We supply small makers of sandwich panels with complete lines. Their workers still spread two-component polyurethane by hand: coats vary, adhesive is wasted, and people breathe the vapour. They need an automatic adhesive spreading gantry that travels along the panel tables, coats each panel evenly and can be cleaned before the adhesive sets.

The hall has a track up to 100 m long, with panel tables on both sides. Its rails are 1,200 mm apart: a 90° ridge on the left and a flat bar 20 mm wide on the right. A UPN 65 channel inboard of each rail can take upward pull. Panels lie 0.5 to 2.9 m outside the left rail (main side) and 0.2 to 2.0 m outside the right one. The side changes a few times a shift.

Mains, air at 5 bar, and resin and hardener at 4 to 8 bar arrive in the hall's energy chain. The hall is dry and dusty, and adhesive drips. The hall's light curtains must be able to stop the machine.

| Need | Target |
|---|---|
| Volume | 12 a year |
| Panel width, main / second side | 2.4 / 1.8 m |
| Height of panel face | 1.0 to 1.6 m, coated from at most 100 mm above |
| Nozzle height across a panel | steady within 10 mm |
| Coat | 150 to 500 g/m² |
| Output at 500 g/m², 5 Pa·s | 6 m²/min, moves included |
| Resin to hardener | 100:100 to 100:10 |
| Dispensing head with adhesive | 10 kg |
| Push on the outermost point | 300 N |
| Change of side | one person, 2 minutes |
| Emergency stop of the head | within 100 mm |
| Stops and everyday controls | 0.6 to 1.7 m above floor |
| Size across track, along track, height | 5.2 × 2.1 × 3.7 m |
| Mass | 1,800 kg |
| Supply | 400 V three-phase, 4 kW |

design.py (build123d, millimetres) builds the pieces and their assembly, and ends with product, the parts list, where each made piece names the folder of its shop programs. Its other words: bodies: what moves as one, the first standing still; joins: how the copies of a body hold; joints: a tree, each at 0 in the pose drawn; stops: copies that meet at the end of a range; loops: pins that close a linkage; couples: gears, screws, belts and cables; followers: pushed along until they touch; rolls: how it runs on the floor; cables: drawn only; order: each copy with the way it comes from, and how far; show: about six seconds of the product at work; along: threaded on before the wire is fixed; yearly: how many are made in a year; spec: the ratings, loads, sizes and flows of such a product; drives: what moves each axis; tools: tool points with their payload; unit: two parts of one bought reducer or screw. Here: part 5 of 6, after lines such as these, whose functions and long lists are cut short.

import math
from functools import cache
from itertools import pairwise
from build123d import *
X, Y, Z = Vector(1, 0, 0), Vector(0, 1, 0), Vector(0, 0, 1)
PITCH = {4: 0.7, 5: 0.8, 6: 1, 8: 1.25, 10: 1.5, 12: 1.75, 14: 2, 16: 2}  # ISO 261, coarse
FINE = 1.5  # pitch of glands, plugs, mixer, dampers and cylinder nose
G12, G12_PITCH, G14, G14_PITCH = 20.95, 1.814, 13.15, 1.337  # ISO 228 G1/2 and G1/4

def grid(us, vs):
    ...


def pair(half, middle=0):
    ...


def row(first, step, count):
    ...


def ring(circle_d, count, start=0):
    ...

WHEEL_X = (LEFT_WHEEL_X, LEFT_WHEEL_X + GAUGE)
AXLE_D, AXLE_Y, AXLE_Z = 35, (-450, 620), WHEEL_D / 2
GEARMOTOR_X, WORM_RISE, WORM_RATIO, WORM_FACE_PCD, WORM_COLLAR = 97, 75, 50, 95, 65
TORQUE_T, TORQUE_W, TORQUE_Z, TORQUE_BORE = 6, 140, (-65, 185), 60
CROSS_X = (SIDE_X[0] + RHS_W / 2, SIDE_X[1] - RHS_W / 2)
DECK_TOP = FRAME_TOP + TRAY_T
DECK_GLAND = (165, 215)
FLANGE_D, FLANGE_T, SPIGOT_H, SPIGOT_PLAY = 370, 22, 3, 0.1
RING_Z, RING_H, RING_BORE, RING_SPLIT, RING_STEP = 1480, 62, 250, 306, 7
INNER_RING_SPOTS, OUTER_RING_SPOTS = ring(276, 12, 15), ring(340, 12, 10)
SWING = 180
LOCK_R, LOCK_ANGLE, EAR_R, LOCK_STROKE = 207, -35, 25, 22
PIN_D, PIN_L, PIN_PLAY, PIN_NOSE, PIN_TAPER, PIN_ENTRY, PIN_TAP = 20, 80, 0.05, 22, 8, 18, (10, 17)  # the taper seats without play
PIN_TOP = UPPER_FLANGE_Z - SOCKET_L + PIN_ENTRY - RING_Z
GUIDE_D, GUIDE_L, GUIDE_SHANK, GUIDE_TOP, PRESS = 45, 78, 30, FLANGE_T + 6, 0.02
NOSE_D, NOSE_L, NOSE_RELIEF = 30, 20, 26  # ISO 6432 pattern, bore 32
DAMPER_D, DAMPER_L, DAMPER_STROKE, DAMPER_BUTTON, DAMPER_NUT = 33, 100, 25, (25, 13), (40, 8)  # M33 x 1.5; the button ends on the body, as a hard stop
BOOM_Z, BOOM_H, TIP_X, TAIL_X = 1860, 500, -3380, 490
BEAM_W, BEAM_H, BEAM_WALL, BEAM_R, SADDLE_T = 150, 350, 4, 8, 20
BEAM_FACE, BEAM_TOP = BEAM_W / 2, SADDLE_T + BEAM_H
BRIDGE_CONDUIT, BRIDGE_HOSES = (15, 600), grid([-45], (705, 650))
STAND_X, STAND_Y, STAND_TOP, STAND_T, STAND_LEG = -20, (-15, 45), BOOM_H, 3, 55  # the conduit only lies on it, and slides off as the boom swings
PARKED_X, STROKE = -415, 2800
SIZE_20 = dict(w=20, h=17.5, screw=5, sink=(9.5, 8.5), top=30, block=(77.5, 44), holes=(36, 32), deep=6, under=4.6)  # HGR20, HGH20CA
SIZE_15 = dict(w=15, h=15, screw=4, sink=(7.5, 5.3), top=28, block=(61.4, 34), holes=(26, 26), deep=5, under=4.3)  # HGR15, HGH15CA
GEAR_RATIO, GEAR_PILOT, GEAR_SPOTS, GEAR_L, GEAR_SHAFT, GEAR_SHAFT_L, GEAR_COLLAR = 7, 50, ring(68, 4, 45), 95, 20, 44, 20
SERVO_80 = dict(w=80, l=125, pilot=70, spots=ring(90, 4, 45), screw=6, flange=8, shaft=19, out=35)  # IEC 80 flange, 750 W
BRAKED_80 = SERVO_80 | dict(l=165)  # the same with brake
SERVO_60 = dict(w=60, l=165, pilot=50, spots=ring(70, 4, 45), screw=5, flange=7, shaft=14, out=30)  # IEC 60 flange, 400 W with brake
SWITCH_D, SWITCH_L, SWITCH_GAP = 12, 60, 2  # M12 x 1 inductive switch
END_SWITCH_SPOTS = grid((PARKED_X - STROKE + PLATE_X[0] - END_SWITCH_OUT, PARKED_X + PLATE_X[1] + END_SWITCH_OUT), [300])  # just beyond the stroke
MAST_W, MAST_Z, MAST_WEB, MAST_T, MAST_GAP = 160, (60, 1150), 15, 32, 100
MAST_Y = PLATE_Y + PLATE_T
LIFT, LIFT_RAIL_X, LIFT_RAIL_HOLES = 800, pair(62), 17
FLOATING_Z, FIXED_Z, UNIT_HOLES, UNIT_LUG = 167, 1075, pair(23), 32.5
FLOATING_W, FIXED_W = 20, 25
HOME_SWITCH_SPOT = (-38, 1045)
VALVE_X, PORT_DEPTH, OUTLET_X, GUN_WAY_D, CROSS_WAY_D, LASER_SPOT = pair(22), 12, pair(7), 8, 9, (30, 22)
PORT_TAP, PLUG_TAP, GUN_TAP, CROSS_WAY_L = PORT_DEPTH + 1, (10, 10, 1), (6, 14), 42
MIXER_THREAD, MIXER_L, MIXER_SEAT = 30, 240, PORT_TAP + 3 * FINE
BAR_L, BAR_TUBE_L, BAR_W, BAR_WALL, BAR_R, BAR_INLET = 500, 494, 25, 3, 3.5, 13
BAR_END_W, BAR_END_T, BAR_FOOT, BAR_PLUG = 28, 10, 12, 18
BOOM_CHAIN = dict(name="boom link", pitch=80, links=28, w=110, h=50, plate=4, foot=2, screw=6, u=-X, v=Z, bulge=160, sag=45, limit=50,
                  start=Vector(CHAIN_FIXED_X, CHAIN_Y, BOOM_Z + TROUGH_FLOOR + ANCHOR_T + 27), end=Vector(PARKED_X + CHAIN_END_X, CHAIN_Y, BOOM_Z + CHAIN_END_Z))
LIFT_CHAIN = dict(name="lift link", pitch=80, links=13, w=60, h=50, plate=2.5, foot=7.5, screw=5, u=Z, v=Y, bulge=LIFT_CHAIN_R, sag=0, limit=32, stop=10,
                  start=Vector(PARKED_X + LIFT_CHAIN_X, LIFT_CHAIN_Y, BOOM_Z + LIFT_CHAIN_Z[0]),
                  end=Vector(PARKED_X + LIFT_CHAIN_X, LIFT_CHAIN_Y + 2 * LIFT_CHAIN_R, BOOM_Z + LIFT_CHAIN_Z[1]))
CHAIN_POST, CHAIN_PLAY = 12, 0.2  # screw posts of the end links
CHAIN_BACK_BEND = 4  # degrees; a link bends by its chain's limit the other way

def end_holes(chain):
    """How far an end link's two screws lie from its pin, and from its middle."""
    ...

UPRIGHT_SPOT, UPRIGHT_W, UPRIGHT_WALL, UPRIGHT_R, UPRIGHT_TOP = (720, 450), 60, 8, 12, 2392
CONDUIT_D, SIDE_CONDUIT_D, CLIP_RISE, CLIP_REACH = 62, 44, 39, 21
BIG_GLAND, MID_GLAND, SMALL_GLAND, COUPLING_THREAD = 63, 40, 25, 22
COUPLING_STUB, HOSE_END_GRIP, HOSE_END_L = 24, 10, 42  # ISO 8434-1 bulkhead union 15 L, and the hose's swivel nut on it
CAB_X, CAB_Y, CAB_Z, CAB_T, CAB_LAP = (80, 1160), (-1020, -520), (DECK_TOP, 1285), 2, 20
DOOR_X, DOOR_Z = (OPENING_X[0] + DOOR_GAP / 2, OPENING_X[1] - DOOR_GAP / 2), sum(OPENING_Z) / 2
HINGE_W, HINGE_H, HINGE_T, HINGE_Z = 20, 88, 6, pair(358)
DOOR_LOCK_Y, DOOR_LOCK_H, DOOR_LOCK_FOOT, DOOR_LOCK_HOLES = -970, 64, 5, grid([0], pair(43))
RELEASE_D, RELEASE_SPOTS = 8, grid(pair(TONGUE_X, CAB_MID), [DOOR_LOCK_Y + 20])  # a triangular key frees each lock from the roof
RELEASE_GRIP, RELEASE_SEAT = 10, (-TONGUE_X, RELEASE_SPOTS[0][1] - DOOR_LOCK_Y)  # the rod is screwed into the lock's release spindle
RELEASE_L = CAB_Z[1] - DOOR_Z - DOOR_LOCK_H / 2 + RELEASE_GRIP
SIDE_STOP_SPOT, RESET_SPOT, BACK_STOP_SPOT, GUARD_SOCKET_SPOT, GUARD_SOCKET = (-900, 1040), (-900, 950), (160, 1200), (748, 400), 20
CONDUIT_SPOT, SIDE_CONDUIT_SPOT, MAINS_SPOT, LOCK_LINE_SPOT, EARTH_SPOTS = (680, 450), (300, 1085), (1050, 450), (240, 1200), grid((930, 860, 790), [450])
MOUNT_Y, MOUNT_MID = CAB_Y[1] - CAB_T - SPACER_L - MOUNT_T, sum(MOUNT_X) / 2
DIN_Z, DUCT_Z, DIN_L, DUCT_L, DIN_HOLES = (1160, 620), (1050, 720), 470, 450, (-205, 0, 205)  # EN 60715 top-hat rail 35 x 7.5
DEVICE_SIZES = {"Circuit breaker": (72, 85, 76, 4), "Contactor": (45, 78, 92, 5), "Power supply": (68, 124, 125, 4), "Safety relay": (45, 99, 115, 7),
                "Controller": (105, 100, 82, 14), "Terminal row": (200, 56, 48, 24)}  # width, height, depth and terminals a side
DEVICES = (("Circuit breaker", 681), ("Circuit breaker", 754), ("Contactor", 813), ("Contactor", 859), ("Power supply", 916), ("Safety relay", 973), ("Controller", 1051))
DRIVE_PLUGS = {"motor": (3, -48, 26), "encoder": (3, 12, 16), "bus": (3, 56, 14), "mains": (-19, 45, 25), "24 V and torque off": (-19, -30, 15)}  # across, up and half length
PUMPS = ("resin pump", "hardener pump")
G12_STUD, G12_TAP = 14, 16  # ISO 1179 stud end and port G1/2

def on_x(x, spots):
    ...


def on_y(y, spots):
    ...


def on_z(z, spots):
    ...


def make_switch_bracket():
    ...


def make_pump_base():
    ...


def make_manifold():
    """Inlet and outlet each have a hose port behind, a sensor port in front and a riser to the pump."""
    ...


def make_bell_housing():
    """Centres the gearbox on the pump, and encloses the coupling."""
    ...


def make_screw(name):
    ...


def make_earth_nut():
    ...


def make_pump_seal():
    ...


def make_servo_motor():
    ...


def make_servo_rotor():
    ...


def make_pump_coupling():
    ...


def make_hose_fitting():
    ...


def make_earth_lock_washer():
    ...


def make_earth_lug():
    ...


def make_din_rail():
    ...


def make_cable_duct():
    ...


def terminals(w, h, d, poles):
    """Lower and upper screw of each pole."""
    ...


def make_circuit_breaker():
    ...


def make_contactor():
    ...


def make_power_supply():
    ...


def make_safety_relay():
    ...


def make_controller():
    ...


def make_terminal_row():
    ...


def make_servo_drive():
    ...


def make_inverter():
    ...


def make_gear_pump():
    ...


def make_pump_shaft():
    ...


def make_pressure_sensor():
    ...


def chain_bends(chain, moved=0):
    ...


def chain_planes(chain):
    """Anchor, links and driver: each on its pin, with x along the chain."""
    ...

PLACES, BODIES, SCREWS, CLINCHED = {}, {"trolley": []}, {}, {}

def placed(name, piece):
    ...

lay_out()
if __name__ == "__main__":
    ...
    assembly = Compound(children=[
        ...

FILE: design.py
        *placed("Din rail", make_din_rail()),  # Din rail
        *placed("Din rail screw", make_screw(SCREWS["Din rail screw"])),  # Din rail screw
        *placed("Cable duct", make_cable_duct()),  # Cable duct
        *placed("Circuit breaker", make_circuit_breaker()),  # Circuit breaker
        *placed("Contactor", make_contactor()),  # Contactor
        PLACES["Power supply"][0] * make_power_supply(),  # Power supply-1
        PLACES["Safety relay"][0] * make_safety_relay(),  # Safety relay-1
        PLACES["Controller"][0] * make_controller(),  # Controller-1
        *placed("Terminal row", make_terminal_row()),  # Terminal row
        PLACES["Inverter"][0] * make_inverter(),  # Inverter-1
        *placed("Servo drive", make_servo_drive()),  # Servo drive
        *placed("Drive screw", make_screw(SCREWS["Drive screw"])),  # Drive screw
        PLACES["Pump base"][0] * make_pump_base(),  # Pump base-1
        *placed("Pump base screw", make_screw(SCREWS["Pump base screw"])),  # Pump base screw
        *placed("Manifold", make_manifold()),  # Manifold
        *placed("Manifold screw", make_screw(SCREWS["Manifold screw"])),  # Manifold screw
        *placed("Hose fitting", make_hose_fitting()),  # Hose fitting
        *placed("Pressure sensor", make_pressure_sensor()),  # Pressure sensor
        *placed("Inlet sensor", make_pressure_sensor()),  # Inlet sensor
        *placed("Pump seal", make_pump_seal()),  # Pump seal
        *placed("Gear pump", make_gear_pump()),  # Gear pump
        *placed("Pump shaft", make_pump_shaft()),  # Pump shaft
        *placed("Pump screw", make_screw(SCREWS["Pump screw"])),  # Pump screw
        *placed("Pump coupling", make_pump_coupling()),  # Pump coupling
        *placed("Bell housing", make_bell_housing()),  # Bell housing
        *placed("Servo motor", make_servo_motor()),  # Servo motor
        *placed("Servo rotor", make_servo_rotor()),  # Servo rotor
        *placed("Pump gearbox screw", make_screw(SCREWS["Pump gearbox screw"])),  # Pump gearbox screw
        PLACES["Switch bracket"][0] * make_switch_bracket(),  # Switch bracket-1
        *placed("Earth stud", make_screw(SCREWS["Earth stud"])),  # Earth stud
        *placed("Earth lock washer", make_earth_lock_washer()),  # Earth lock washer
        *placed("Earth lug", make_earth_lug()),  # Earth lug
        *placed("Earth nut", make_earth_nut()),  # Earth nut
    ])

# ---- What each piece is

GREY, RED, WHITE, FRAME_GREY, GALVANISED = "#cdd1d6 paint", "#cf0415 paint", "#eceef0 paint", "dark grey paint", "zinc steel"
S235, DC01, C45, STAINLESS, ALUMINIUM = "mild steel S235", "steel DC01", "steel C45", "stainless steel 304", "aluminium 6061-T6"
MADE = {
    (S235, FRAME_GREY): ["Left member", "Right member", "Cross member", "Bearer", "Axle bearer", "Outrigger", "Pad", "Bearing pad", "Rail claw", "Counterweight", "Switch bracket"],
    (S235, GALVANISED): ["Leg", "End rim", "Side rim", "End wall", "Side wall", "Deck", "Torque plate", "End washer", "Anchor plate", "Hose bridge", "Hatch", "Tow bracket",
                         "Striker pad"],
    (S235, GREY): ["Column seat", "Column foot", "Lower tube", "Lower flange", "Upper flange", "Upper tube", "Column head", "Gusset", "Damper post",
                   "Saddle", "Front cheek", "Rear cheek"],
    (S235, RED): ["Beam", "Rail strip", "Rack strip", "Front nut bar", "Rear nut bar", "Bulkhead", "Stop block", "Stop rib", "Upright", "Upright foot"],
    (S235, WHITE): ["Chain plate", "Chain arm", "Chain lug"],
    (C45, "steel"): ["Idle axle", "Drive axle", "Lock pin"],
    (C45, "blackened steel"): ["Wheel", "Guide wheel", "Lock guide", "Lock socket"],
    (DC01, "#bcc1c3 paint"): ["Cabinet shell", "Cabinet back", "Cabinet floor", "Cabinet roof", "Partition", "Seal frame", "Door", "Door tongue"],
    (DC01, WHITE): ["Hood", "Conduit stand"],
    ("galvanised steel DX51D", GALVANISED): ["Mounting plate"],
    (STAINLESS, "stainless steel"): ["Upper cover", "Lower cover", "Chain trough", "Park tray", "Feed pipe", "Gun block", "Spreader tube", "Spreader foot", "Spreader boss",
                                     "Spreader lug", "Shim", "Pinion guard", "Lock track"],
    (ALUMINIUM, "aluminium"): ["Tip plate", "Tail plate", "Spacer", "Carriage plate", "Mast", "Motor plate", "Slide plate", "Nut housing", "Ram",
                               "Pump base", "Manifold", "Bell housing", "Spreader stay", "Track spacer", "Clamp spacer"],
    ("brass C360", "brass"): ["Nozzle"],
}


def thread(male, d, pitch, start, end, spots=((0, 0),), way="z"):
    on = {"x": on_x, "y": on_y, "z": on_z}[way]
    return [{"male": male, "d": d, "pitch": pitch, "from": a, "to": b} for a, b in zip(on(start, spots), on(end, spots))]


def unit(name, **parts):
    """The parts of one bought unit: (finish, material, grams, threads...) of each."""
    return {part.replace("_", " "): {"bought": name, "finish": finish, "material": material, "grams": grams, **({"threads": sum(threads, [])} if threads else {})}
            for part, (finish, material, grams, *threads) in parts.items()}


def gland_unit(name, body, nut, d, finish, material, grams, nut_grams, stub=14):
    return unit(name, **{body: (finish, material, grams, thread(True, d, FINE, 0, -stub)), nut: (finish, material, nut_grams, thread(False, d, FINE, 0, 6))})


STEEL, BLACK, PLASTIC, ALLOY = ("steel", "steel"), ("black plastic", "PA6"), ("light grey plastic", "PC"), ("aluminium", "aluminium")
MOTOR, INOX = ("black paint", "aluminium"), ("stainless steel", "stainless steel")
BOUGHT = {
    **unit("pillow block bearing UCP207, sealed", Pillow_block=("#35506e paint", "cast iron", 1250), Pillow_insert=(*STEEL, 330, thread(False, 6, 1, 17.5, 23.5, [(0, 20.5)], "x"))),
    **unit("parallel key DIN 6885 A 10x8x56", Axle_key=(*STEEL, 34)),
    **unit("parallel key DIN 6885 A 6x6x20", Pinion_key=(*STEEL, 5)),
    **unit("shaft end washer 6.6x28x2", Pinion_washer=(*STEEL, 9)),
    **unit("worm gearbox 075, 50:1, hollow shaft 35, with brake motor 400 V 0.75 kW 1400 rpm and encoder",
           Travel_gearbox=("#35506e paint", "aluminium", 5500, thread(False, 8, 1.25, CROSS_X[0] + TORQUE_T - GEARMOTOR_X, CROSS_X[0] + TORQUE_T - GEARMOTOR_X + 18, ring(WORM_FACE_PCD, 4, 45), "x")),
           Worm_wheel=("bronze", "bronze", 2600, thread(False, 6, 1, -17.5, -25, [(WORM_COLLAR, 0)])), Worm=(*STEEL, 1100), Travel_motor=("#35506e paint", "aluminium", 10500), Travel_rotor=(*STEEL, 3500)),
    **unit("four-point ball slewing ring bearing 250 x 370 x 62, sealed", Inner_ring=(*STEEL, 9600), Outer_ring=("#8d9089 paint", "steel", 14000, thread(False, 12, 1.75, RING_H, RING_H - 25, OUTER_RING_SPOTS))),
    **unit("rubber buffer 40 x 32, M8, 57 J", Buffer=("black rubber", "rubber", 80, thread(True, 8, 1.25, 0, -10))),
    **unit("rubber buffer 63 x 50, M10, 200 J", End_buffer=("black rubber", "rubber", 280, thread(True, 10, 1.5, 0, -10))),
    **unit("hydraulic shock absorber M33 x 1.5 for low speeds, stroke 25, 170 J, with return spring and positive stop",
           Damper=("blackened steel", "steel", 480, thread(True, DAMPER_D, FINE, -DAMPER_BUTTON[1], -DAMPER_BUTTON[1] - DAMPER_L)), Damper_rod=(*STEEL, 100)),
    **unit("lock nut M33 x 1.5", Damper_nut=("blackened steel", "steel", 33, thread(False, DAMPER_D, FINE, 0, DAMPER_NUT[1]))),
    **unit("thick washer DIN 7349 17x40x6", Socket_washer=(*STEEL, 48)),
    **unit("ribbed rubber plug 14", Access_plug=("grey rubber", "rubber EPDM", 2)),
    **{name: {"bought": f"steel-filled epoxy levelling resin, {grams} g", "finish": "dark grey plastic", "material": "epoxy resin", "grams": grams}
       for name, grams in (("Rail bed", 380), ("Rack bed", 400), ("Inner ring bed", 35), ("Outer ring bed", 50))},
    **unit("air cylinder 32 x 25, spring extended, with reed switch 24 V", Lock_cylinder=(*INOX, 330, thread(True, NOSE_D, FINE, 0, -NOSE_L)),
           Lock_rod=(*INOX, 110, thread(True, 10, 1.5, PIN_L - PIN_TOP - FLANGE_T - GUIDE_L, PIN_L - PIN_TOP - FLANGE_T - GUIDE_L - 14))),
    **unit("profile rail guide HGR20 x 3120 with sealed ball blocks HGH20CA", Boom_rail=(*STEEL, 6900),
           Boom_block=(*STEEL, 300, thread(False, 5, 0.8, SIZE_20["top"], SIZE_20["top"] - SIZE_20["deep"], grid(*(pair(h / 2) for h in SIZE_20["holes"]))))),
    **unit("profile rail guide HGR15 x 1020 with sealed ball blocks HGH15CA", Lift_rail=(*STEEL, 1480),
           Lift_block=(*STEEL, 180, thread(False, 4, 0.7, SIZE_15["top"], SIZE_15["top"] - SIZE_15["deep"], grid(*(pair(h / 2) for h in SIZE_15["holes"]))))),
    **unit("rack module 2, 24 x 24 x 3000, with pinion of 32 teeth, hardened and ground", Rack=("blackened steel", "steel", 12000), Pinion=(*STEEL, 540)),
    **unit("planetary gearbox 80, 7:1, 50 N m, with clamp hub", Gearbox=(*ALLOY, 1300, thread(False, 6, 1, 0, 15, GEAR_SPOTS), thread(False, 6, 1, GEAR_L, GEAR_L - 15, SERVO_80["spots"])),
           Gearbox_output=(*STEEL, 650, thread(False, 6, 1, -GEAR_SHAFT_L, 16 - GEAR_SHAFT_L)), Gearbox_input=(*STEEL, 200)),
    **unit("servo motor 230 V 750 W, 2.4 N m, 3000 rpm, absolute encoder", Servo_motor=(*MOTOR, 2000), Servo_rotor=(*STEEL, 700)),
    **unit("servo motor 230 V 750 W, 2.4 N m, 3000 rpm, absolute encoder, 24 V brake 3.2 N m", Carriage_motor=(*MOTOR, 2700), Carriage_rotor=(*STEEL, 800)),
    **unit("servo motor 230 V 400 W, 1.27 N m, 3000 rpm, absolute encoder, 24 V brake", Lift_motor=(*MOTOR, 1350), Lift_rotor=(*STEEL, 400)),
    **unit("ball screw SFU1605, 16 x 5", Ball_screw=(*STEEL, 1400, thread(True, 12, 1, FIXED_Z + FIXED_W, FIXED_Z + FIXED_W + 12)), Ball_nut=(*STEEL, 190)),
    **unit("fixed bearing unit BK12, paired angular contact", Fixed_bearing=("blackened steel", "steel", 330), Fixed_bearing_ring=(*STEEL, 45)),
    **unit("floating bearing unit BF12", Floating_bearing=("blackened steel", "steel", 270), Floating_bearing_ring=(*STEEL, 35)),
    **unit("bellows coupling with clamp hubs, 10/14", Lift_coupling=(*ALLOY, 60)),
    **unit("bellows coupling with clamp hubs, 14/20", Pump_coupling=(*ALLOY, 120)),
    **unit("inductive proximity switch M12, 24 V, 4 mm on all metals", Proximity_switch=("nickel", "brass", 30, thread(True, SWITCH_D, 1, 0, -SWITCH_L))),
    **unit("inductive proximity switch M12, 24 V, 4 mm on steel", Side_switch=("nickel", "brass", 30, thread(True, SWITCH_D, 1, 0, -SWITCH_L))),
    **{name: {"bought": size} for name, size in (("Thin nut", "ISO4035 M12x1"), ("Side switch nut", "ISO4035 M12x1"), ("Stay nut", "ISO4032 M6"), ("Door lock nut", "ISO4032 M6"),
                                                 ("Mast washer", "ISO7089 M8"), ("Bearing washer", "ISO7089 M14"), ("Mixer pin", "ISO2338 3x10"))},
    **{name: {"bought": size} for name, size in (("Hex nut", "ISO4032 M6"), ("Earth nut", "ISO4032 M6"), ("Head washer", "ISO7089 M16"),
                                                 ("Sheet nut", "CLINCH M4"), ("Panel nut", "CLINCH M5"), ("Mounting nut", "CLINCH M6"))},
    **{name: {"bought": f"ORING {size}", "material": "rubber FKM"} for name, size in (("Pump seal", "14x2"), ("Gun seal", "8x2"), ("Mixer seal", "14.5x2"))},
    "Circlip": {"bought": "retaining clip DIN 471 30 x 1.5", "finish": "blackened steel", "material": "spring steel", "grams": 3.3, "flexible": True},
    **unit("taper plug DIN 906 M10 x 1, coated with sealant", Gun_plug=(*INOX, 4, thread(True, PLUG_TAP[0], PLUG_TAP[2], 0, -8))),
    **unit("screw plug M18 x 1.5 with FKM face seal", Bar_plug=(*INOX, 28, thread(True, BAR_PLUG, FINE, 0, -BAR_END_T))),
    **unit("check valve for purge air, 100 bar, taper thread M10 x 1 with sealant, tube 6", Purge_valve=(*INOX, 40, thread(True, PLUG_TAP[0], PLUG_TAP[2], 0, -8))),
    **unit("self-adhesive polyurethane buffer ring 29 x 21 x 15", Lift_bumper=("black rubber", "TPU", 6)),
    **unit("serrated lock washer DIN 6798 A 6.4", Earth_lock_washer=(*STEEL, 0.4)),
    **unit("ring lug M6, 10 mm2", Earth_lug=("tin", "copper", 5)),
    **unit("mains inlet plug IEC 60309, 400 V 16 A, 3P+N+E", Mains_inlet=("red plastic", "PA6", 190)),
    **unit("flanged needle dispensing valve, air to open and spring to close, 100 bar, PTFE seals", Dispense_valve=(*INOX, 740)),
    **unit("throwaway static mixer 13-24 with a keyed nose, in a steel sleeve with swivel nut", Static_mixer=(*INOX, 360, thread(True, MIXER_THREAD, FINE, 0, -PORT_DEPTH))),
    **unit("laser pointer M12, 24 V, class 2", Laser_pointer=("black paint", "aluminium", 40, thread(True, SWITCH_D, 1, 0, -PORT_DEPTH))),
    **unit("energy chain 110 x 50, pitch 80, with strain relief in its end links", Boom_chain_link=(*BLACK, 110), Boom_chain_anchor=(*BLACK, 110), Boom_chain_driver=(*BLACK, 110)),

    **unit("energy chain 60 x 50, pitch 80, radius 150, with strain relief in its end links", Lift_chain_link=(*BLACK, 55), Lift_chain_anchor=(*BLACK, 65), Lift_chain_driver=(*BLACK, 65)),
    **gland_unit("conduit gland M63 with lock nut", "Large_gland", "Large_gland_nut", BIG_GLAND, *BLACK, 100, 15),
    **gland_unit("conduit gland M40 with lock nut", "Medium_gland", "Medium_gland_nut", MID_GLAND, *BLACK, 48, 8),
    **gland_unit("cable gland M25 with multi-hole seal and lock nut", "Small_gland", "Small_gland_nut", SMALL_GLAND, *BLACK, 20, 3),
    **gland_unit("strain-relief gland M40 with lock nut", "Supply_gland", "Supply_gland_nut", MID_GLAND, *BLACK, 48, 8),
    **gland_unit("bulkhead hose coupling 15 L, M22, with lock nut", "Hose_coupling", "Coupling_nut", COUPLING_THREAD, *INOX, 175, 19, COUPLING_STUB),
    **unit("crimped hose end 15 L with swivel nut and FKM-sealed cone", Hose_end=(*INOX, 95, thread(False, COUPLING_THREAD, FINE, 0, HOSE_END_GRIP))),
    **gland_unit("panel socket M20, eight poles, 24 V, for the light curtains", "Guard_socket", "Guard_socket_nut", GUARD_SOCKET, "nickel", "brass", 60, 12),
    **unit("hose fitting G1/2 with FKM face seal", Hose_fitting=(*INOX, 120, thread(True, G12, G12_PITCH, 0, -G12_STUD))),
    **unit("cutting-ring pipe union 22 L with hose tail", Pipe_union=(*INOX, 380)),
    **unit("in-line hose swivel 22 L with cutting ring and hose tail, ball bearing, PTFE seals, 100 bar", Pipe_swivel=(*INOX, 240), Swivel_tail=(*INOX, 220)),
    **unit("twin pipe clamp DIN 3015-3, 22", Pipe_clamp=(*ALLOY, 70)),
    **unit("conduit clip 62", Conduit_clip=(*ALLOY, 60)),
    **unit("ribbed tube plug 60 x 60", Upright_cap=("black plastic", "LDPE", 25)),
    **unit("emergency stop button 22 mm, two NC contacts, 24 V", Button_collar=("yellow plastic", "PA6", 20, thread(True, 22, FINE, 0, -12)),
           Stop_button=("red plastic", "PA6", 15), Contact_block=(*BLACK, 45, thread(False, 22, FINE, 0, 13))),
    **unit("push button 22 mm, one NO contact, 24 V", Reset_button=("blue plastic", "PA6", 15, thread(True, 22, FINE, 0, -12)), Reset_contact=(*BLACK, 35, thread(False, 22, FINE, 0, 13))),
    **unit("main switch 400 V 25 A, three poles and neutral, lockable",
           Switch_handle=("red plastic", "PA6", 70, thread(True, 22, FINE, 0, -12)), Main_switch=(*PLASTIC, 200, thread(False, 22, FINE, 0, 13))),
    **unit("signal tower 24 V 3 W on a wall foot with a stem of 325", Tower_foot=(*BLACK, 130), Green_lamp=("#1f6b3a plastic", "PC", 35), Clear_lamp=("#e3e7ea plastic", "PC", 35), Red_lamp=("#9a1018 plastic", "PC", 35)),
    **unit("touch panel 7 inch, 24 V 8 W", Touch_panel=("black plastic", "PC", 800)),
    **unit("die-cast surface hinge 40 x 88, 180 degrees", Frame_leaf=("black paint", "zinc", 95), Door_leaf=("black paint", "zinc", 70)),
    **unit("spring-locked solenoid door lock 24 V 4 W, 1000 N, two safety contacts, with key release rod",
           Door_lock=(*BLACK, 300, *[thread(False, RELEASE_D, PITCH[RELEASE_D], way * DOOR_LOCK_H / 2, way * (DOOR_LOCK_H / 2 - RELEASE_GRIP), [RELEASE_SEAT]) for way in (1, -1)]),
           Release_rod=(*STEEL, 160, thread(True, RELEASE_D, PITCH[RELEASE_D], -RELEASE_L, RELEASE_GRIP - RELEASE_L))),
    **unit("self-adhesive EPDM foam sealing strip, 6 thick", Door_gasket=("black rubber", "foam", 45)),
    **unit("filter fan 24 V 5 W, 60 m3/h", Filter_fan=(*PLASTIC, 500)),
    **unit("outlet filter 150 x 150", Outlet_filter=(*PLASTIC, 150)),
    **unit("top-hat rail EN 60715 35 x 7.5", Din_rail=(GALVANISED, "steel", 150)),
    **unit("slotted cable duct 40 x 60", Cable_duct=("grey plastic", "PVC", 170)),
    **unit("circuit breaker 400 V 16 A, three poles and neutral, rail clip", Circuit_breaker=(*PLASTIC, 350)),
    **unit("contactor 400 V 18 A, four poles, coil 24 V, rail clip", Contactor=("dark grey plastic", "PC", 480)),
    **unit("power supply 230 V to 24 V 10 A with four electronically fused outputs, rail clip", Power_supply=(*ALLOY, 800)),
    **unit("two-channel safety relay 24 V with instant and delayed contacts, rail clip", Safety_relay=("yellow plastic", "PC", 350)),
    **unit("PLC with motion bus and 40 inputs and outputs, 24 V 12 W, rail clip", Controller=("dark grey plastic", "PC", 550)),
    **unit("24 terminal blocks 4 mm2, rail clip", Terminal_row=("grey plastic", "PA6", 320)),
    **unit("servo drive 230 V 750 W, 5 A, 15 A peak, safe torque off, braking resistor, brake output", Servo_drive=("dark grey plastic", "PC", 1500)),
    **unit("inverter 400 V 0.75 kW, 2.4 A, safe torque off, brake output", Inverter=("dark grey plastic", "PC", 1500)),
    **unit("air filter and regulator G1/2 with dump valve 24 V", Air_set=(*ALLOY, 1100)),
    **unit("valve island, four solenoid valves 24 V 1 W, eight inputs", Valve_island=(*ALLOY, 700)),
    **unit("gear metering pump 15 cm3, 100 bar, with relief valve set to 55 bar", Gear_pump=(*STEEL, 4000), Pump_shaft=(*STEEL, 220)),
    **unit("pressure sensor G1/4 with FKM face seal, 160 bar, 24 V", Pressure_sensor=(*INOX, 80, thread(True, G14, G14_PITCH, 0, -PORT_DEPTH))),
    **unit("pressure sensor G1/4 with FKM face seal, 25 bar, overload 65 bar, 24 V", Inlet_sensor=(*INOX, 80, thread(True, G14, G14_PITCH, 0, -PORT_DEPTH))),
}
PIECES = {name: {"folder": name.lower().replace(" ", "_"), "material": material, "finish": finish} for (material, finish), names in MADE.items() for name in names}
PIECES |= BOUGHT | {name: {"bought": size} for name, size in SCREWS.items()}
for name in ("Cheek screw", "Tail screw", "Tip screw", "Cover screw", "Deck screw", "Trough screw", "Bridge screw", "Hood screw", "Earth stud"):
    PIECES[name]["finish"] = GALVANISED
for name, threads in {
    "Beam": thread(False, SWITCH_D, 1, BEAM_FACE, BEAM_FACE - BEAM_WALL, END_SWITCH_SPOTS, "y"),
    "Mast": thread(False, SWITCH_D, 1, MAST_Y + MAST_WEB, MAST_Y, [HOME_SWITCH_SPOT], "y"),
    "Lock guide": thread(False, NOSE_D, FINE, -GUIDE_L, NOSE_L + 1 - GUIDE_L),
    "Spreader foot": thread(False, BAR_PLUG, FINE, BAR_END_T, 0),
}.items():
    PIECES[name]["threads"] = threads


def copies(*names):
    """Every copy of those pieces; a name with a number is that copy alone."""
    return [copy for name in names for copy in ([f"{name}-{k + 1}" for k in range(len(PLACES[name]))] if name in PLACES else [name])]


def some(name, *numbers):
    return [f"{name}-{k}" for k in numbers]


def carried(body, *names):
    return [copy for copy in copies(*names) if copy in BODIES[body]]


def joined(how, these, those):
    return [[a, b, how] for a in these for b in those]


# ---- Joins. Frame, tray, column, saddle, beam and upright are MIG welded, the spreader is TIG welded,
# lapped sheet is spot welded, the nut bars are tacked, and the cheeks are welded from below and dressed flush.
# The seats of ring, rails and rack are cast true in levelling resin after welding, within 0.03, as column and beam don't fit the mill.
# The nozzles are silver-brazed, so a bar that has set can be burnt out at 400 C.
# Screws without a nut or clinch nut are set with medium threadlocker.

JOINS = [
    *joined("weld", copies("Cross member"), copies("Left member", "Right member")),
    *joined("weld", copies("Bearer"), some("Cross member", 4, 5)),
    *joined("weld", copies("Outrigger") + some("Bearing pad", 1, 5) + some("Rail claw", 1, 2), copies("Left member")),
    *joined("weld", some("Bearing pad", 3, 6) + some("Pad", 1, 2, 3, 4) + some("Rail claw", 3, 4), copies("Right member")),
    ["Pad-5", "Cross member-5", "weld"],
    ["Switch bracket-1", "Cross member-4", "weld"],
    *[[f"Axle bearer-{k}", other, "weld"] for k in (1, 2) for other in (*some("Cross member", 2, 3), f"Bearing pad-{2 * k}")],
    *joined("weld", copies("Column seat"), copies("Left member", "Outrigger") + some("Cross member", 3, 4)),
    *[[f"{side} {kind}-{k}", f"Leg-{leg}", "weld"] for side, k, legs in (("End", 1, (1, 3)), ("End", 2, (2, 4)), ("Side", 1, (1, 2)), ("Side", 2, (3, 4))) for kind in ("rim", "wall") for leg in legs],
    *joined("weld", copies("End wall", "Side wall"), copies("Deck")),
    *joined("weld", copies("Column foot", "Lower flange"), copies("Lower tube")),
    *joined("weld", copies("Upper flange", "Column head", "Gusset"), copies("Upper tube")),
    *joined("weld", copies("Gusset"), copies("Column head")),
    *joined("weld", copies("Damper post"), copies("Lower flange")),
    *joined("weld", copies("Front cheek", "Rear cheek"), copies("Saddle")),
    *joined("weld", copies("Rail strip", "Rack strip", "Front nut bar", "Rear nut bar", "Bulkhead", "Stop block", "Stop rib"), copies("Beam")),
    ["Stop rib-1", "Stop block-1", "weld"],
    ["Upper cover-1", "Chain trough-1", "weld"],
    ["Upright-1", "Upright foot-1", "weld"],
    *joined("weld", copies("Cabinet back", "Cabinet floor", "Cabinet roof"), copies("Cabinet shell")),
    *joined("weld", copies("Partition"), copies("Cabinet back", "Cabinet floor", "Cabinet roof", "Seal frame")),
    *joined("weld", copies("Seal frame"), copies("Cabinet shell", "Cabinet floor", "Cabinet roof")),
    *[[f"Door tongue-{k}", f"Door-{k}", "weld"] for k in (1, 2)],
    *joined("weld", copies("Spreader foot", "Spreader boss", "Spreader lug"), copies("Spreader tube")),
    *joined("solder", copies("Nozzle"), copies("Spreader tube")),
    *[[nut, sheet, "press"] for sheet, nuts in CLINCHED.items() for nut in nuts],
    ["Lock guide-1", "Lower flange-1", "press"],  # the fit only locates it; shoulder and circlip hold it
    ["Lift bumper-1", "Floating bearing-1", "glue"],
    ["Lift bumper-2", "Fixed bearing-1", "glue"],
    ["Upright cap-1", "Upright-1", "press"],
    *joined("press", copies("Access plug"), copies("Upper flange")),
    ["Mixer pin-1", "Gun block-1", "press"],
    ["Door gasket-1", "Seal frame-1", "glue"],
    *[[bed, seat, "glue"] for bed, seat in zip(copies("Rail bed", "Rack bed", "Inner ring bed", "Outer ring bed"), copies("Rail strip", "Rack strip", "Lower flange", "Upper flange"))],
    ["Floating bearing ring-1", "Ball screw-1", "press"],
    *joined("clamp", copies("Lift coupling"), copies("Ball screw", "Lift rotor")),
    *[[hub, rotor, "clamp"] for hub, rotor in zip(copies("Gearbox input"), copies("Carriage rotor", "Servo rotor"))],
    *[[f"Pump coupling-{k}", shaft, "clamp"] for k in (1, 2) for shaft in (f"Pump shaft-{k}", f"Gearbox output-{k + 1}")],
    *[[f"{end}-{k}", f"Feed pipe-{k}", "crimp"] for k in (1, 2) for end in ("Pipe union", "Pipe swivel")],  # a cutting ring under a union nut
    *joined("clamp", copies("Pipe clamp"), copies("Feed pipe")),
    *joined("clamp", copies(*dict(DEVICES)), ["Din rail-1"]),
    *joined("clamp", copies("Terminal row"), ["Din rail-2"]),
]


# ---- Joints


def joint(name, kind, on, at, axis, moves=None, **more):
    return {"name": name, "type": kind, "on": on, "moves": moves or name, "at": Vector(at), "axis": axis, **more}


def placing(copy):
    name, _, number = copy.rpartition("-")
    return PLACES[name][int(number) - 1]


def spot(copy):
    return placing(copy).position


def chain_joints(chain, fixed):
    axis, bodies = chain["u"].cross(chain["v"]), [fixed, *(f"{chain['name']} {k + 1}" for k in range(chain["links"]))]
    return [joint(body, "hinge", before, plane.origin, axis, limp=True, range=[-CHAIN_BACK_BEND - bend, chain["limit"] - bend])
            for (before, body), plane, bend in zip(pairwise(bodies), chain_planes(chain)[1:], chain_bends(chain))]


def chain_loop(chain, moving):
    return {"between": [f"{chain['name']} {chain['links']}", moving], "at": chain["end"], "axis": chain["u"].cross(chain["v"])}


# The controller frees the lock only with the carriage parked and the head up, and travels only when locked. It lowers the head only clear
# of the park tray; with the second side switch made, or neither, only from carriage 800 on, clear of the cabinet.
CLEAR_OF_TRAY = 100
JOINTS = [
    *[joint(wheel, "hinge", "trolley", (x, AXLE_Y[0], AXLE_Z), -X) for wheel, x in zip(("left wheel", "right wheel"), WHEEL_X)],
    joint("rear axle", "hinge", "trolley", spot("Worm wheel-1"), -X),
    joint("travel rotor", "hinge", "trolley", spot("Worm-1"), Y),
    joint("lock", "slide", "trolley", spot("Lock pin-1"), -Z, "lock pin", range=[0, LOCK_STROKE]),
    joint("swing", "hinge", "trolley", (0, 0, RING_Z), Z, "boom", range=[0, SWING], after={"lock": LOCK_STROKE}, holds_by=["Lock pin-1", "Lock socket-1"]),
    *[joint(f"damper {k + 1}", "slide", "trolley", spot(rod), Plane(placing(rod)).z_dir, range=[-DAMPER_STROKE * k, DAMPER_STROKE * (1 - k)]) for k, rod in enumerate(copies("Damper rod"))],
    joint("carriage", "slide", "boom", spot("Boom block-1"), -X, range=[0, STROKE]),
    joint("pinion", "hinge", "carriage", spot("Pinion-1"), Y),
    joint("carriage rotor", "hinge", "carriage", spot("Carriage rotor-1"), Y),
    joint("lift", "slide", "carriage", spot("Ball nut-1"), -Z, range=[0, LIFT], after={"carriage": CLEAR_OF_TRAY}),
    joint("lift screw", "hinge", "carriage", spot("Lift rotor-1"), Z),
    *[joint(body, "hinge", "trolley", spot(f"Pump shaft-{k}"), Z) for k, pump in enumerate(PUMPS, 1) for body in (pump, f"{pump} rotor")],
    *[joint(door, "hinge", "trolley", (DOOR_X[k], CAB_Y[0] - HINGE_T, DOOR_Z), way, range=[0, 180], holds_by=[f"Door lock-{k + 1}", f"Door tongue-{k + 1}"])
      for k, (door, way) in enumerate((("left door", -Z), ("right door", Z)))],
    *chain_joints(BOOM_CHAIN, "boom"),
    *chain_joints(LIFT_CHAIN, "carriage"),
]


# ---- Order of assembly


def put(names, way=Z, travel=300):
    return [{"put": copies(*names) if isinstance(names, list) else copies(names), "from": way, "travel": travel}]


def each(names, way=Z, travel=300):
    return [step for copy in copies(*names) for step in put(copy, way, travel)]


def fitted(*names, travel=80):
    """Each copy goes in along its own axis; those that come from one side share a step."""
    steps = []
    for name in names:
        sides = {}
        for copy in copies(name) if isinstance(name, str) else name:
            way = Plane(placing(copy)).z_dir
            sides.setdefault(tuple(round(v, 3) + 0.0 for v in way), []).append(copy)
        steps += [{"put": those, "from": way, "travel": travel} for way, those in sides.items()]
    return steps


def reached(names, along, *onward):
    """Each copy is brought in from aside, then goes along its own axis; without a way given it comes straight toward the column."""
    return [{"put": [copy], "path": [Plane(placing(copy)).z_dir * along] * (along > 0) + [*(onward or [Vector(spot(copy).X, spot(copy).Y).normalized() * 400])]} for copy in copies(*names)]


def group(name, steps, way=Z, travel=600, **more):
    return [{"group": name, "steps": steps}, {"put": [f"@{name}"], **(more or {"from": way, "travel": travel})}]


def axle_steps(body, outward, drive=()):
    steps = put(carried(body, "Idle axle", "Drive axle")) + list(drive)
    for insert, way in zip(carried(body, "Pillow insert"), (outward, -outward)):
        steps += put([insert, insert.replace("insert", "block")], way)
    for key, wheel, way in zip(carried(body, "Axle key"), carried(body, "Guide wheel", "Wheel"), (outward, -outward)):
        steps += put(key, Z, 20) + put(wheel, way)
    return group(body, steps + fitted(carried(body, "End washer"), carried(body, "Wheel screw")) + put(carried(body, "Set screw"), -Z, 30), -Z)


def gearbox_steps(k, way):
    return put([f"Gearbox-{k}", f"Gearbox output-{k}", f"Gearbox input-{k}"], way, 120)


def servo_steps(k, way):
    motor, rotor = (copies(f"Carriage {part}", f"Servo {part}")[k - 1] for part in ("motor", "rotor"))
    return put([motor, rotor], way, 100) + fitted(some("Servo screw", *row(4 * k - 3, 1, 4)), travel=180)


def poured(*names):
    return [{"put": [copy], "in_place": "poured"} for copy in copies(*names)]


def pump_steps(k):
    def own(name):
        count = len(PLACES[name]) // 2
        return some(name, *row(count * (k - 1) + 1, 1, count))

    head = gearbox_steps(k + 1, Z) + put(own("Pump coupling"), -Z, 60) + put(own("Bell housing"), -Z, 120) + fitted(own("Pump gearbox screw"), travel=100)
    return (put(own("Manifold")) + fitted(own("Manifold screw")) + put(own("Pump seal")) + put(own("Gear pump") + own("Pump shaft"))
            + group(f"pump head {k}", head, Z, 150) + fitted(own("Pump screw"), travel=260) + servo_steps(k + 1, Z) + fitted(own("Hose fitting"), own("Pressure sensor") + own("Inlet sensor"), travel=30))


def gland_steps(name, nut, *numbers):
    return fitted(some(name, *numbers), some(nut, *numbers), travel=30)


def sheet_steps(sheet, way, welded=()):
    """A panel with what is welded to it, and its clinch nuts."""
    return group(f"{sheet} with nuts", put(sheet) + list(welded) + fitted(CLINCHED[sheet], travel=15), way, 1000)


def earth_steps(*numbers):
    return fitted(*(some(name, *numbers) for name in ("Earth stud", "Earth lock washer", "Earth lug", "Earth nut")), travel=20)


def damper_steps(k):
    """Switch and damper go through their post from the front; the nuts set how far they stand out."""
    way, steps = Plane(placing(f"Damper-{k}")).z_dir, []
    for parts, nut, behind in (([f"Side switch-{k}"], "Side switch nut", 28), ([f"Damper-{k}", f"Damper rod-{k}"], "Damper nut", 70)):
        steps += put(parts, way, 150) + put(f"{nut}-{2 * k - 1}", way, 100) + [{"put": [f"{nut}-{2 * k}"], "path": [-way * behind, 150 * Z]}]
    return steps


def chain_steps(name, way):
    """Each link's side plates are sprung open over the pins of the one before."""
    return group(name, put(f"{name} anchor") + [{"put": [link], "in_place": "opened"} for link in copies(f"{name} link", f"{name} driver")], way)


THROUGH_DOOR = -700 * Y
TRAVEL_DRIVE = (put("Axle key-5", Z, 20) + put(["Travel gearbox", "Worm wheel", "Worm", "Travel motor", "Travel rotor"], -X, 450)
                + put("Torque plate", -X) + fitted("Gearbox face screw", travel=30))
ORDER = [
    # frame, running gear and tray
    *put("Left member"), *put("Cross member"), *put("Right member"), *put(["Bearer", "Axle bearer", "Outrigger"]), *put("Column seat"), *fitted("Bearing pad", "Pad"),
    *put(["Switch bracket", "Rail claw"], -Z), *fitted("Buffer", travel=30),
    *each(some("Counterweight", 1, 2, 3, 4, 5)), *fitted("Weight screw", travel=300), *reached(some("Long weight screw", 1, 2), 340, 400 * Z),
    *each(some("Counterweight", 6, 7)), *reached(some("Long weight screw", 3, 4), 240, 400 * Z), *fitted("Proximity switch-4", some("Thin nut", 5, 6)),
    *axle_steps("left wheel", -X), *axle_steps("right wheel", X), *axle_steps("rear axle", -X, TRAVEL_DRIVE), *fitted("Bearing washer", "Bearing screw", "Torque screw"),
    *group("tray", put("Deck") + each(["Leg"]) + each(["End wall", "Side wall"], -Z) + each(["End rim", "Side rim"]) + fitted(CLINCHED["Deck-1"], travel=15)
           + gland_steps("Medium gland", "Medium gland nut", 1),
           path=[30 * Z, 8 * X, 600 * Z]),
    *put(["Hatch", "Tow bracket"]), *fitted("Deck screw", "Hatch screw", "Tow screw"), *gland_steps("Supply gland", "Supply gland nut", 1, 2, 3, 4),
    # column
    *group("lower column", put("Column foot") + put("Lower tube") + put("Lower flange") + put("Damper post") + poured("Inner ring bed")), *reached(["Column screw"], 80),
    *put("Lock guide", -Z), {"put": ["Circlip-1"], "in_place": "opened"},
    *put(["Lock cylinder", "Lock rod"], -Z, 120), *put("Lock pin"), *put(["Inner ring", "Outer ring"]), *fitted("Inner ring screw"), *damper_steps(1), *damper_steps(2),
    *group("upper column", put("Upper flange") + put("Upper tube") + put("Column head") + reached(["Gusset"], 0)
           + poured("Outer ring bed") + put(["Lock socket", "Track spacer"], -Z) + put("Lock track", -Z) + fitted("Socket washer", "Socket screw", "Track screw", "Access plug")),
    *reached(["Outer ring screw"], 60),
    # cabinet
    *group("cabinet", sheet_steps("Cabinet shell-1", Z) + put("Cabinet floor", -Z) + put("Cabinet back", Y) + each(["Seal frame", "Partition"], Z, 1000) + put("Cabinet roof")
           + fitted(some("Hose coupling", 3, 4, 5, 6, 7), "Large gland-2", "Small gland-2", "Medium gland-2", "Guard socket")
           + fitted("Mains inlet", "Inlet screw", "Air screw", some("Earth stud", 1, 2, 3))
           + reached([f"Earth {part}-{k}" for part in ("lock washer", "lug", "nut") for k in (1, 2, 3)], 60, 100 * Z, THROUGH_DOOR)
           + reached(["Medium gland-3", "Medium gland nut-3", "Small gland-3", "Small gland nut-2"], 40, THROUGH_DOOR)
           + reached([*some("Coupling nut", 3, 4, 5, 6, 7), "Large gland nut-2", "Guard socket nut", *some("Hex nut", 5, 6, 7, 8)], 60, 100 * Z, THROUGH_DOOR)
           + fitted("Medium gland nut-2", "Small gland nut-1", "Air set", "Valve island", some("Hex nut", 9, 10, 11, 12), travel=600), Z, 1200),
    *reached(["Floor screw"], 140, THROUGH_DOOR),
    *group("metering unit", put("Pump base") + pump_steps(1) + pump_steps(2), path=[140 * Z, THROUGH_DOOR]), *reached(["Pump base screw"], 140, THROUGH_DOOR),
    *reached(some("Hose end", 3, 4, 5, 6, 7), 100, 500 * Z, THROUGH_DOOR),
    *put(some("Spacer", 13, 14, 15, 16), -Y, 600),
    *group("panel", sheet_steps("Mounting plate-1", Y) + fitted("Din rail", "Cable duct", "Din rail screw", "Inverter", "Servo drive", "Drive screw")
           + each([f"{name}-{[n for n, _ in DEVICES[:k + 1]].count(name)}" for k, (name, _) in enumerate(DEVICES)] + ["Terminal row"], X, 500),
           path=[-30 * Y, Vector(-4, 0, -10), THROUGH_DOOR]),
    *fitted("Mounting screw", "Filter fan", "Outlet filter", "Grille screw"), *fitted("Switch handle", "Reset button", "Touch panel", "Panel screw"),
    *put(["Button collar-1", "Stop button-1"], X), *put(["Button collar-2", "Stop button-2"], Y), *reached(["Main switch", "Reset contact", *some("Contact block", 1, 2)], 50, THROUGH_DOOR),
    *[{"put": [f"Door lock-{k}"], "path": [way * 30, THROUGH_DOOR]} for k, way in ((1, -X), (2, X))], *reached(["Door lock screw", "Door lock nut"], 50, THROUGH_DOOR),
    *put("Release rod", Z, 500), *put("Door gasket", -Y),
    *[step for k in (1, 2) for step in sheet_steps(f"Door-{k}", -Y, put(f"Door tongue-{k}", Y))], *put(["Frame leaf", "Door leaf"], -Y), *fitted("Hinge screw"),
    # boom
    *group("saddle", put("Saddle") + put(["Front cheek", "Rear cheek"])), *reached(some("Head washer", 1, 2, 3) + some("Head screw", 1, 2, 3), 60, -400 * X),
    *reached(some("Head washer", 4, 5, 6) + some("Head screw", 4, 5, 6), 60, 400 * X),
    *group("beam", put("Beam") + put("Stop block", Y) + put("Stop rib", Y) + put(["Rail strip", "Rack strip"], Y) + put(["Front nut bar", "Rear nut bar"], X, 1000) + put("Bulkhead-1", -X) + put("Bulkhead-2", X)),
    *put("Shim", X, 700), *fitted("Cheek screw"),
    *poured("Rail bed", "Rack bed"), *put(["Boom rail", "Rack"], Y), *fitted("Rail screw", "Rack screw", some("Proximity switch", 1, 2), some("Thin nut", 1, 2), "End buffer-1"),
    *put("Boom block-3", -X, 3300), *put("Boom block-4", -X, 3300), *put(some("Boom block", 1, 2), -X, 3300),
    *group("carriage", put("Carriage plate") + gearbox_steps(1, Y) + fitted("Gearbox screw") + put("Pinion key", X, 20) + put("Pinion", -Y)
           + fitted("Pinion washer", "Pinion screw", "Pinion guard", "Guard screw", "Striker pad", "Striker screw") + servo_steps(1, Y), Y),
    *fitted("Block screw"),
    # mast, lift and head
    *group("mast", put("Mast") + put("Lift rail", Y) + fitted("Lift rail screw", "Proximity switch-3", "Thin nut-3")
           + put(some("Lift block", 1, 3), Z) + put(some("Lift block", 2, 4), Z)
           + group("spindle", put(["Ball screw", "Ball nut"]) + put("Nut housing", -Z, 1000) + fitted("Ball nut screw", travel=30)
                   + group("lower bearing", put(["Floating bearing", "Floating bearing ring"]) + put("Lift bumper-1"), -Z)
                   + group("upper bearing", put(["Fixed bearing", "Fixed bearing ring"]) + put("Lift bumper-2", -Z)) + put("Thin nut-4") + put("Lift coupling"), Y)
           + fitted("Bearing unit screw") + put("Motor plate") + fitted("Motor plate screw") + put(["Lift motor", "Lift rotor"]) + fitted("Lift motor screw", travel=180)
           + put("Slide plate", Y) + fitted("Slide screw", "Housing screw"), Y),
    *fitted("Mast washer", "Mast screw"), *put("Hood", -Y), *put("Chain plate", -Y), *fitted("Hood screw", "Chain plate screw"), *earth_steps(6), *put("Chain arm", -Y), *fitted("Arm screw"),
    *group("head", put("Ram") + put("Gun block", Y) + fitted("Gun screw", travel=140) + fitted("Gun plug", "Purge valve", "Mixer pin", "Gun seal", "Dispense valve")
           + fitted("Valve screw", travel=150) + fitted("Laser pointer", "Static mixer") + [{"put": ["Mixer seal-1"], "in_place": "opened"}]
           + put("Spreader stay-1", X) + put("Spreader stay-2", -X) + fitted("Stay screw") + reached(["Stay nut"], 15, -150 * Z)
           + group("spreader", put("Spreader tube") + put(["Spreader boss", "Spreader lug"]) + fitted("Spreader foot") + put("Nozzle", -Z) + fitted("Bar plug"), -Z)
           + fitted("Bar screw"), Y, 700),
    *fitted("Ram screw", travel=140), *put("Chain lug", X), *fitted("Lug screw"), *reached(some("Hex nut", 3, 4), 20, 200 * Z),
    # covers, signal tower, chains and pipes
    *group("trough", put("Chain trough") + put("Upper cover", -Y), -Y), *put(["Hose bridge", "Conduit stand", "Anchor plate"], Z, 150),
    *fitted("Trough screw", "Bridge screw", "Anchor plate screw", "Small gland-1"), *earth_steps(4, 5),
    *gland_steps("Large gland", "Large gland nut", 1), *gland_steps("Hose coupling", "Coupling nut", 1, 2), *fitted(some("Hose end", 1, 2)),
    *put(some("Spacer", *range(1, 13)), -Z), *put("Lower cover", -Y), *fitted("Cover screw"), *put("Park tray", -Z), *fitted("Park tray screw"),
    *put("Tip plate", -X), *put("Tail plate", X), *fitted("Tip screw", "Tail screw", "End buffer-2"),
    *put(["Tower foot", "Green lamp", "Clear lamp", "Red lamp"], -X), *fitted("Tower screw"),
    *chain_steps("Boom chain", Z), *reached(["Boom chain anchor screw"], 170, -300 * Y), *fitted("Boom chain driver screw", some("Hex nut", 1, 2)),
    *chain_steps("Lift chain", X), *fitted("Lift chain anchor screw", "Lift chain driver screw"),
    *group("upright", put("Upright foot") + put("Upright") + put("Upright cap")), *fitted("Upright screw", "Conduit clip", "Clip screw"),
    *fitted("Clamp spacer"), *put(some("Pipe clamp", 1, 2), Y), *put("Feed pipe-2", Y), *put("Feed pipe-1", Y), *put(some("Pipe clamp", 3, 4), Y),
    *fitted("Clamp screw", *[end for k in (2, 1) for end in (some("Pipe union", k), some("Pipe swivel", k) + some("Swivel tail", k))]),
]


# ---- Show


def rolled(chain, moved):
    """The chain's hinges as it rolls; the first and one near the end are left to follow, and close it."""
    bends = zip(chain_bends(chain, moved), chain_bends(chain))
    return {f"{chain['name']} {k}": round(now - drawn, 3) for k, (now, drawn) in enumerate(bends, 1) if k not in (1, chain["links"] - 2)}


def run_carriage(start, end, seconds, turns=None):
    stops = range(start, end + (1 if end > start else -1), 100 if end > start else -100)[1:]
    pumped = [dict(zip(PUMPS, (angle, angle / 4))) for angle in row(turns * 360, 60, len(stops))] if turns is not None else [{}] * len(stops)
    return [{"move": {"carriage": s, **rolled(BOOM_CHAIN, s), **dose}, "seconds": seconds / len(stops), "steady": True} for s, dose in zip(stops, pumped)]


def run_lift(start, end, seconds):
    stops = range(start, end + (1 if end > start else -1), 25 if end > start else -25)[1:]
    return [{"move": {"lift": s, **rolled(LIFT_CHAIN, -s)}, "seconds": seconds / len(stops), "steady": True} for s in stops]


SHOW = [
    *run_carriage(0, CLEAR_OF_TRAY, 0.3), *run_lift(0, LIFT, 0.8), *run_carriage(CLEAR_OF_TRAY, STROKE, 1.6, turns=0),
    {"move": {"rear axle": math.degrees(BAR_L / AXLE_Z)}, "seconds": 0.7},
    *run_carriage(STROKE, CLEAR_OF_TRAY, 1.6, turns=4), *run_lift(LIFT, 0, 0.8), *run_carriage(CLEAR_OF_TRAY, 0, 0.3),
    {"move": {"lock": LOCK_STROKE}, "seconds": 0.2}, {"move": {"swing": SWING}, "seconds": 1.8}, {"move": {"lock": 0}, "seconds": 0.2},
]


# ---- Cables, hoses and conduits


def heading(body, points):
    return [[body, Vector(point), way] for point, way in points]


def run(body, r, *corners):
    """A way that runs straight from corner to corner, and round each at radius r."""
    corners = [Vector(corner) for corner in corners]
    ways = [(b - a).normalized() for a, b in pairwise(corners)]
    points = [(corners[0], ways[0])]
    for corner, (before, after) in zip(corners[1:], pairwise(ways)):
        lead = r * math.tan(math.radians(before.get_angle(after) / 2))
        points += [(corner - before * lead, before), (corner + after * lead, after)] * (lead > 0.01)
    return heading(body, [*points, (corners[-1], ways[-1])])


def hung(start, between, end):
    """A free span from one fitting to another, through (body, point) pairs."""
    points = [start[1], *(Vector(point) for _, point in between), end[1]]
    return [start, *[[body, b, ((b - a).normalized() + (c - b).normalized()).normalized()] for (body, _), a, b, c in zip(between, points, points[1:], points[2:])], end]


def beside(line, side, lane):
    """A lane (u along side, v across) of that way, carried round its bends without twist."""
    lanes, before = [], line[0][2]
    for body, point, way in line:
        side, before = side - (way + before) * (side.dot(way) / (1 + way.dot(before))), way
        lanes.append([body, point + side * lane[0] + way.cross(side) * lane[1], way])
    return lanes


def port(copy, point, way=Z):
    """A place on a copy, and the way out of it there."""
    plane = Plane(placing(copy))
    return [next(body for body, those in BODIES.items() if copy in those), plane.from_local_coords(point), plane.from_local_coords(way) - plane.origin]


def back(line):
    return [[body, point, -way] for body, point, way in reversed(line)]


def link(d, start, end, lead, *between, tail=None):
    """From one port into another: straight out for lead, through the corners between, and straight in for tail.
    A corner's None keeps the coordinate of the corner before it, and ... takes that of the last corner."""
    corners, last = [start[1], start[1] + start[2] * lead], end[1] + end[2] * (tail or lead)
    for corner in between:
        corners.append(Vector(*(was if v is None else to if v is ... else v for v, was, to in zip(corner, corners[-1], last))))
    corners = [a for a, b in pairwise([*corners, last, end[1]]) if (a - b).length > 0.01] + [end[1]]
    return run(start[0], BEND * d, *corners)


def mouths(line):
    """The two ends of a way, as ports."""
    return back(line)[-1], line[-1]


def cable(d, finish, *legs):
    first, *middle, last = sum(legs, [])
    through = [first]
    for step in middle:
        through += [step] * (min((step[1] - end[1]).length for end in (through[-1], last)) > d / 5)
    return {"d": d, "finish": finish, "through": [*through, last]}


def chain_way(chain, fixed, moving):
    anchor, *links, driver = chain_planes(chain)
    end = end_holes(chain)[0] + CHAIN_POST / 2 + 2
    return [[fixed, anchor.origin - anchor.x_dir * end, anchor.x_dir],
            *[[f"{chain['name']} {k}", plane.origin + plane.x_dir * chain["pitch"] / 2, plane.x_dir] for k, plane in enumerate(links, 1)],
            [moving, driver.origin + driver.x_dir * end, driver.x_dir]]


def gland_way(copy, height):
    """Through a gland, from its thread to its cap."""
    return [port(copy, Z * z) for z in (-14, height)]


def terminal(copy, pole, upper=False):
    return port(copy, terminals(*DEVICE_SIZES[copy.rpartition("-")[0]])[2 * pole + upper])


def drive_plug(copy, name, along=0):
    x, y, _ = DRIVE_PLUGS[name]
    return port(copy, (x, y + along, 180))


def motor_plug(copy, size, k):
    return port(copy, (size["w"] / 2 + 20, 0, size["l"] - (55, 18)[k]), X)


def island_port(valve):
    return port("Valve island-1", (-36 + 24 * valve, 48, 49), Y)


BEND = 3.3  # least radius, in diameters
EARTH = "green plastic"
POWER, FEEDBACK, SIGNAL, AIR, HOSE, CONDUIT, PALE = "black rubber", "dark grey plastic", "black plastic", "blue plastic", "black rubber", "black plastic", "#dcdedc plastic"
ON_STAND = ["boom", Vector(STAND_X - STAND_LEG / 2, BRIDGE_CONDUIT[0], BOOM_Z + STAND_TOP + CONDUIT_D / 2 + 0.5), -X]
MAIN_WAY = [*run("trolley", 200, gland_way("Large gland-2", 45)[1][1], (CONDUIT_SPOT[0], -330, CONDUIT_SPOT[1]), (spot("Conduit clip-1").X - CLIP_RISE, -20, DECK_TOP + CONDUIT_D / 2 + 1),
                 (spot("Conduit clip-1").X - CLIP_RISE, UPRIGHT_SPOT[1], DECK_TOP + CONDUIT_D / 2 + 1), port("Conduit clip-5", (10, 0, CLIP_RISE))[1])[:-1],
            *hung(port("Conduit clip-5", (10, 0, CLIP_RISE), X), [("trolley", (609, 401, 2440)), ("trolley", (462, 238, 2520))], ON_STAND),
            *hung(ON_STAND, [("boom", (-250, BRIDGE_CONDUIT[0], 2420))], back(gland_way("Large gland-1", 45))[0])[1:]]
SIDE_WAY = run("trolley", 150, gland_way("Medium gland-2", 36)[1][1], (SIDE_CONDUIT_SPOT[0], -300, SIDE_CONDUIT_SPOT[1]), (*DECK_GLAND, SIDE_CONDUIT_SPOT[1]), gland_way("Medium gland-1", 36)[1][1])
BOOM_WAY, LIFT_WAY = chain_way(BOOM_CHAIN, "boom", "carriage"), chain_way(LIFT_CHAIN, "carriage", "lift")
MAIN_LANES, PARTITION_LANES, BEAM_LANES = ring(14, 4) + ring(36, 11), [(0, 0), *ring(21, 8)], [(0, 0), *ring(12, 4)]
TROUGH_Z = BOOM_CHAIN["start"].Z + 25  # cables cross the beam's gland at this height


def to_boom(d, start, lane, *between, lead=None):
    """From a port in the cabinet through the main conduit and the bridge."""
    way = beside([gland_way("Large gland-2", 45)[0], *MAIN_WAY, back(gland_way("Large gland-1", 45))[1]], X, MAIN_LANES[lane])
    return link(d, start, mouths(way)[0], lead or BEND * d, *between, tail=110 + 10 * lane) + way


def to_carriage(d, line, lane, lead=35, foot=-790, *first):
    """On from the bridge, down into the trough and through the boom's chain."""
    way = beside(BOOM_WAY, Y, lane)
    return line + link(d, line[-1], mouths(way)[0], lead, *first, (foot, ..., TROUGH_Z), (-1400, None, None), tail=80) + way


def to_lift(d, line, lane):
    way = beside(LIFT_WAY, X, lane)
    return line + link(d, line[-1], mouths(way)[0], BEND * d, (None, None, ...), tail=BEND * d + 8) + way


def into_beam(d, line, lane):
    way = beside(back(gland_way("Small gland-1", 28)), X, BEAM_LANES[lane])
    return line + link(d, line[-1], mouths(way)[0], 35, (-760, ..., ...), tail=55) + way


def ended(d, finish, line, end, lead, *between, tail=None):
    return cable(d, finish, line, link(d, line[-1], end, lead, *between, tail=tail))


def partition_way(lane):
    """From the electrics to the wet bay."""
    return beside(gland_way("Medium gland-3", 36), Y, PARTITION_LANES[lane])


def to_wet_bay(d, start, lane, lead):
    way = partition_way(lane)
    return link(d, start, mouths(way)[0], lead, (None, None, ...), tail=BEND * d + 5) + way


def safety_way(lane):
    """From the wet bay to the electrics, by the small gland."""
    return beside(back(gland_way("Small gland-3", 28)), Y, BEAM_LANES[lane])


def to_safety_relay(line, pole, lead, upper=False):
    return ended(4, SIGNAL, line, terminal("Safety relay-1", pole, upper), lead, (..., None, None), (None, None, ...), tail=45)


def valve_tube(k):
    """Opens a dispensing valve."""
    way = back(partition_way(7 + k))
    line = link(6, island_port(1 + k), mouths(way)[0], 22, (None, ..., None), (None, None, ...), tail=25) + way
    line += to_boom(6, line[-1], 4 + k, (None, -830 - 10 * k, None), (None, None, ...), (..., None, None), lead=110)
    line = to_lift(6, to_carriage(6, line, (24, 16 * k - 8)), (7 * k - 12, 10))
    return ended(6, AIR, line, port(f"Dispense valve-{k + 1}", (30, 0, 75), X), 90, (..., ..., 2600), tail=35)


def purge_tube():
    """Blows mixer and bar empty into the park tray."""
    way = safety_way(0)
    line = link(6, island_port(3), mouths(way)[0], 60, (None, ..., None), (None, None, ...), tail=25) + way
    line += to_boom(6, line[-1], 14, (None, -860, None), (None, None, ...), (..., None, None), lead=110)
    line = to_lift(6, to_carriage(6, line, (24, 0)), (2, 10))
    return ended(6, AIR, line, port("Purge valve-1", Z * 32), 90, (..., ..., 2500), tail=30)


def glue_hoses(k):
    """Pump to cabinet wall, on to the pipe, from the pipe to the bridge, and through both chains to the valve."""
    inside, outside = [port(f"Hose end-{3 + 2 * k + n}", Z * HOSE_END_L) for n in (0, 1)], port(f"Hose coupling-{3 + 2 * k}", Z * 45)
    foot, top = (port(f"{end}-{k + 1}", Z * 120) for end in ("Pipe union", "Swivel tail"))
    spent, fresh = port(f"Hose end-{k + 1}", Z * HOSE_END_L), port(f"Hose coupling-{k + 1}", Z * 45)
    span = ([("trolley", (29, 20, 2902)), ("boom", (-150, -70, 2595)), ("boom", (-262, -55, 2510))], [("trolley", (45, 30, 2760)), ("boom", (-120, -60, 2445))])[k]
    line = to_lift(16, to_carriage(16, [spent], (17 * k - 32, 0), 25, (-990, -880)[k]), (17 * k - 8.5, -4))
    return [*[cable(20, HOSE, [port(f"Hose fitting-{2 * k + n + 1}", Z * 45), *back([inside[n]])]) for n in (0, 1)],
            cable(24, HOSE, link(24, outside, foot, 80, (470 + 60 * k, -60, DECK_TOP + 13), (None, 700 - 40 * k, None), (..., None, 560), tail=200)),
            cable((24, 16)[k], (HOSE, PALE)[k], hung(top, span, *back([fresh]))),
            ended(16, HOSE, line, port(f"Dispense valve-{k + 1}", (40, 0, 20), X), 90, (..., ..., 2550), tail=60)]


def motor_cables(k, d, finish):
    """Power (k = 0) or encoder (k = 1) of each motor."""
    out, down, plug = 35 + 30 * k, (None, None, ...), ("motor", "encoder")[k]
    carriage, lift = (to_carriage(d, to_boom(d, drive_plug(f"Servo drive-{n + 1}", plug), 2 * n + k, down, (..., None, None), lead=out), (3 + 11 * k, 16 * n - 8)) for n in (0, 1))
    side = beside([gland_way("Medium gland-2", 36)[0], *SIDE_WAY, back(gland_way("Medium gland-1", 36))[1]], X, (13 * k - 6, 0))
    travel = to_wet_bay(d, drive_plug("Inverter-1", plug), 6 * k, 95 - 30 * k)
    return [ended(d, finish, carriage, motor_plug("Carriage motor-1", BRAKED_80, k), 32, (None, None, 2660), (-318, 150 + 12 * k, None), (None, None, 2290), (..., ..., 2200), tail=35),
            ended(d, finish, lift, motor_plug("Lift motor-1", SERVO_60, k), 32, (None, None, 2960), (-352, 80, 3060 + 37 * k), (None, ..., ...), tail=32),
            ended(d, finish, travel + link(d, travel[-1], mouths(side)[0], 60, (..., None, ...), tail=90) + side, port("Travel motor-1", (91, 20 * k - 10, 150)), 45, tail=45),
            *[ended(d, finish, to_wet_bay(d, drive_plug(f"Servo drive-{n + 3}", plug), 1 + 2 * n + k, 95 - 30 * k),
                    motor_plug(f"Servo motor-{n + 1}", SERVO_80, k), 35, (..., ..., None), tail=62 - 28 * k) for n in (0, 1)]]


def field_line(d, pole, lane):
    """From the lower terminal row out to the boom."""
    return to_boom(d, terminal("Terminal row-1", pole), lane, (None, ..., None), (None, None, ...))


def wire(a, b, finish="black plastic", d=3, duct=DUCT_Z[0]):
    """From one terminal to another by a duct, or across it where one lies over the other."""
    def clear(end):
        return 15 if end[1].Z < DIN_Z[0] else end[1].Y - MOUNT_Y + 145

    along = [(None, None, duct), (None, MOUNT_Y - 25, None), (..., None, None)] if abs(a[1].X - b[1].X) > 2 * BEND * d else [(..., None, duct)]
    return cable(d, finish, link(d, a, b, clear(a), *along, (None, ..., None), tail=clear(b)))

def earth_wires():
    """Inlet to cabinet; cabinet to the terminals of the panel, and to the boom; boom to the carriage."""
    inlet, panel, out, boom, onward, carriage = (port(lug, (24, 0, 3.5), X) for lug in copies("Earth lug"))
    return [cable(6, EARTH, link(6, port("Mains inlet-1", (-14, 0, -30), -Z), inlet, 26, (1000, None, None), tail=25)),
            cable(6, EARTH, link(6, panel, terminal("Terminal row-2", 0), 26, (None, ..., None), tail=70)),
            ended(6, EARTH, to_boom(6, out, 13, (None, -610, None), (740, None, None), (..., ..., ...), lead=26), boom, 45, (None, ..., ...), tail=25),
            ended(6, EARTH, to_carriage(6, [onward], (39.5, 0), 25, -790, (-600, None, None)), carriage, 30, (None, None, ...), tail=25)]
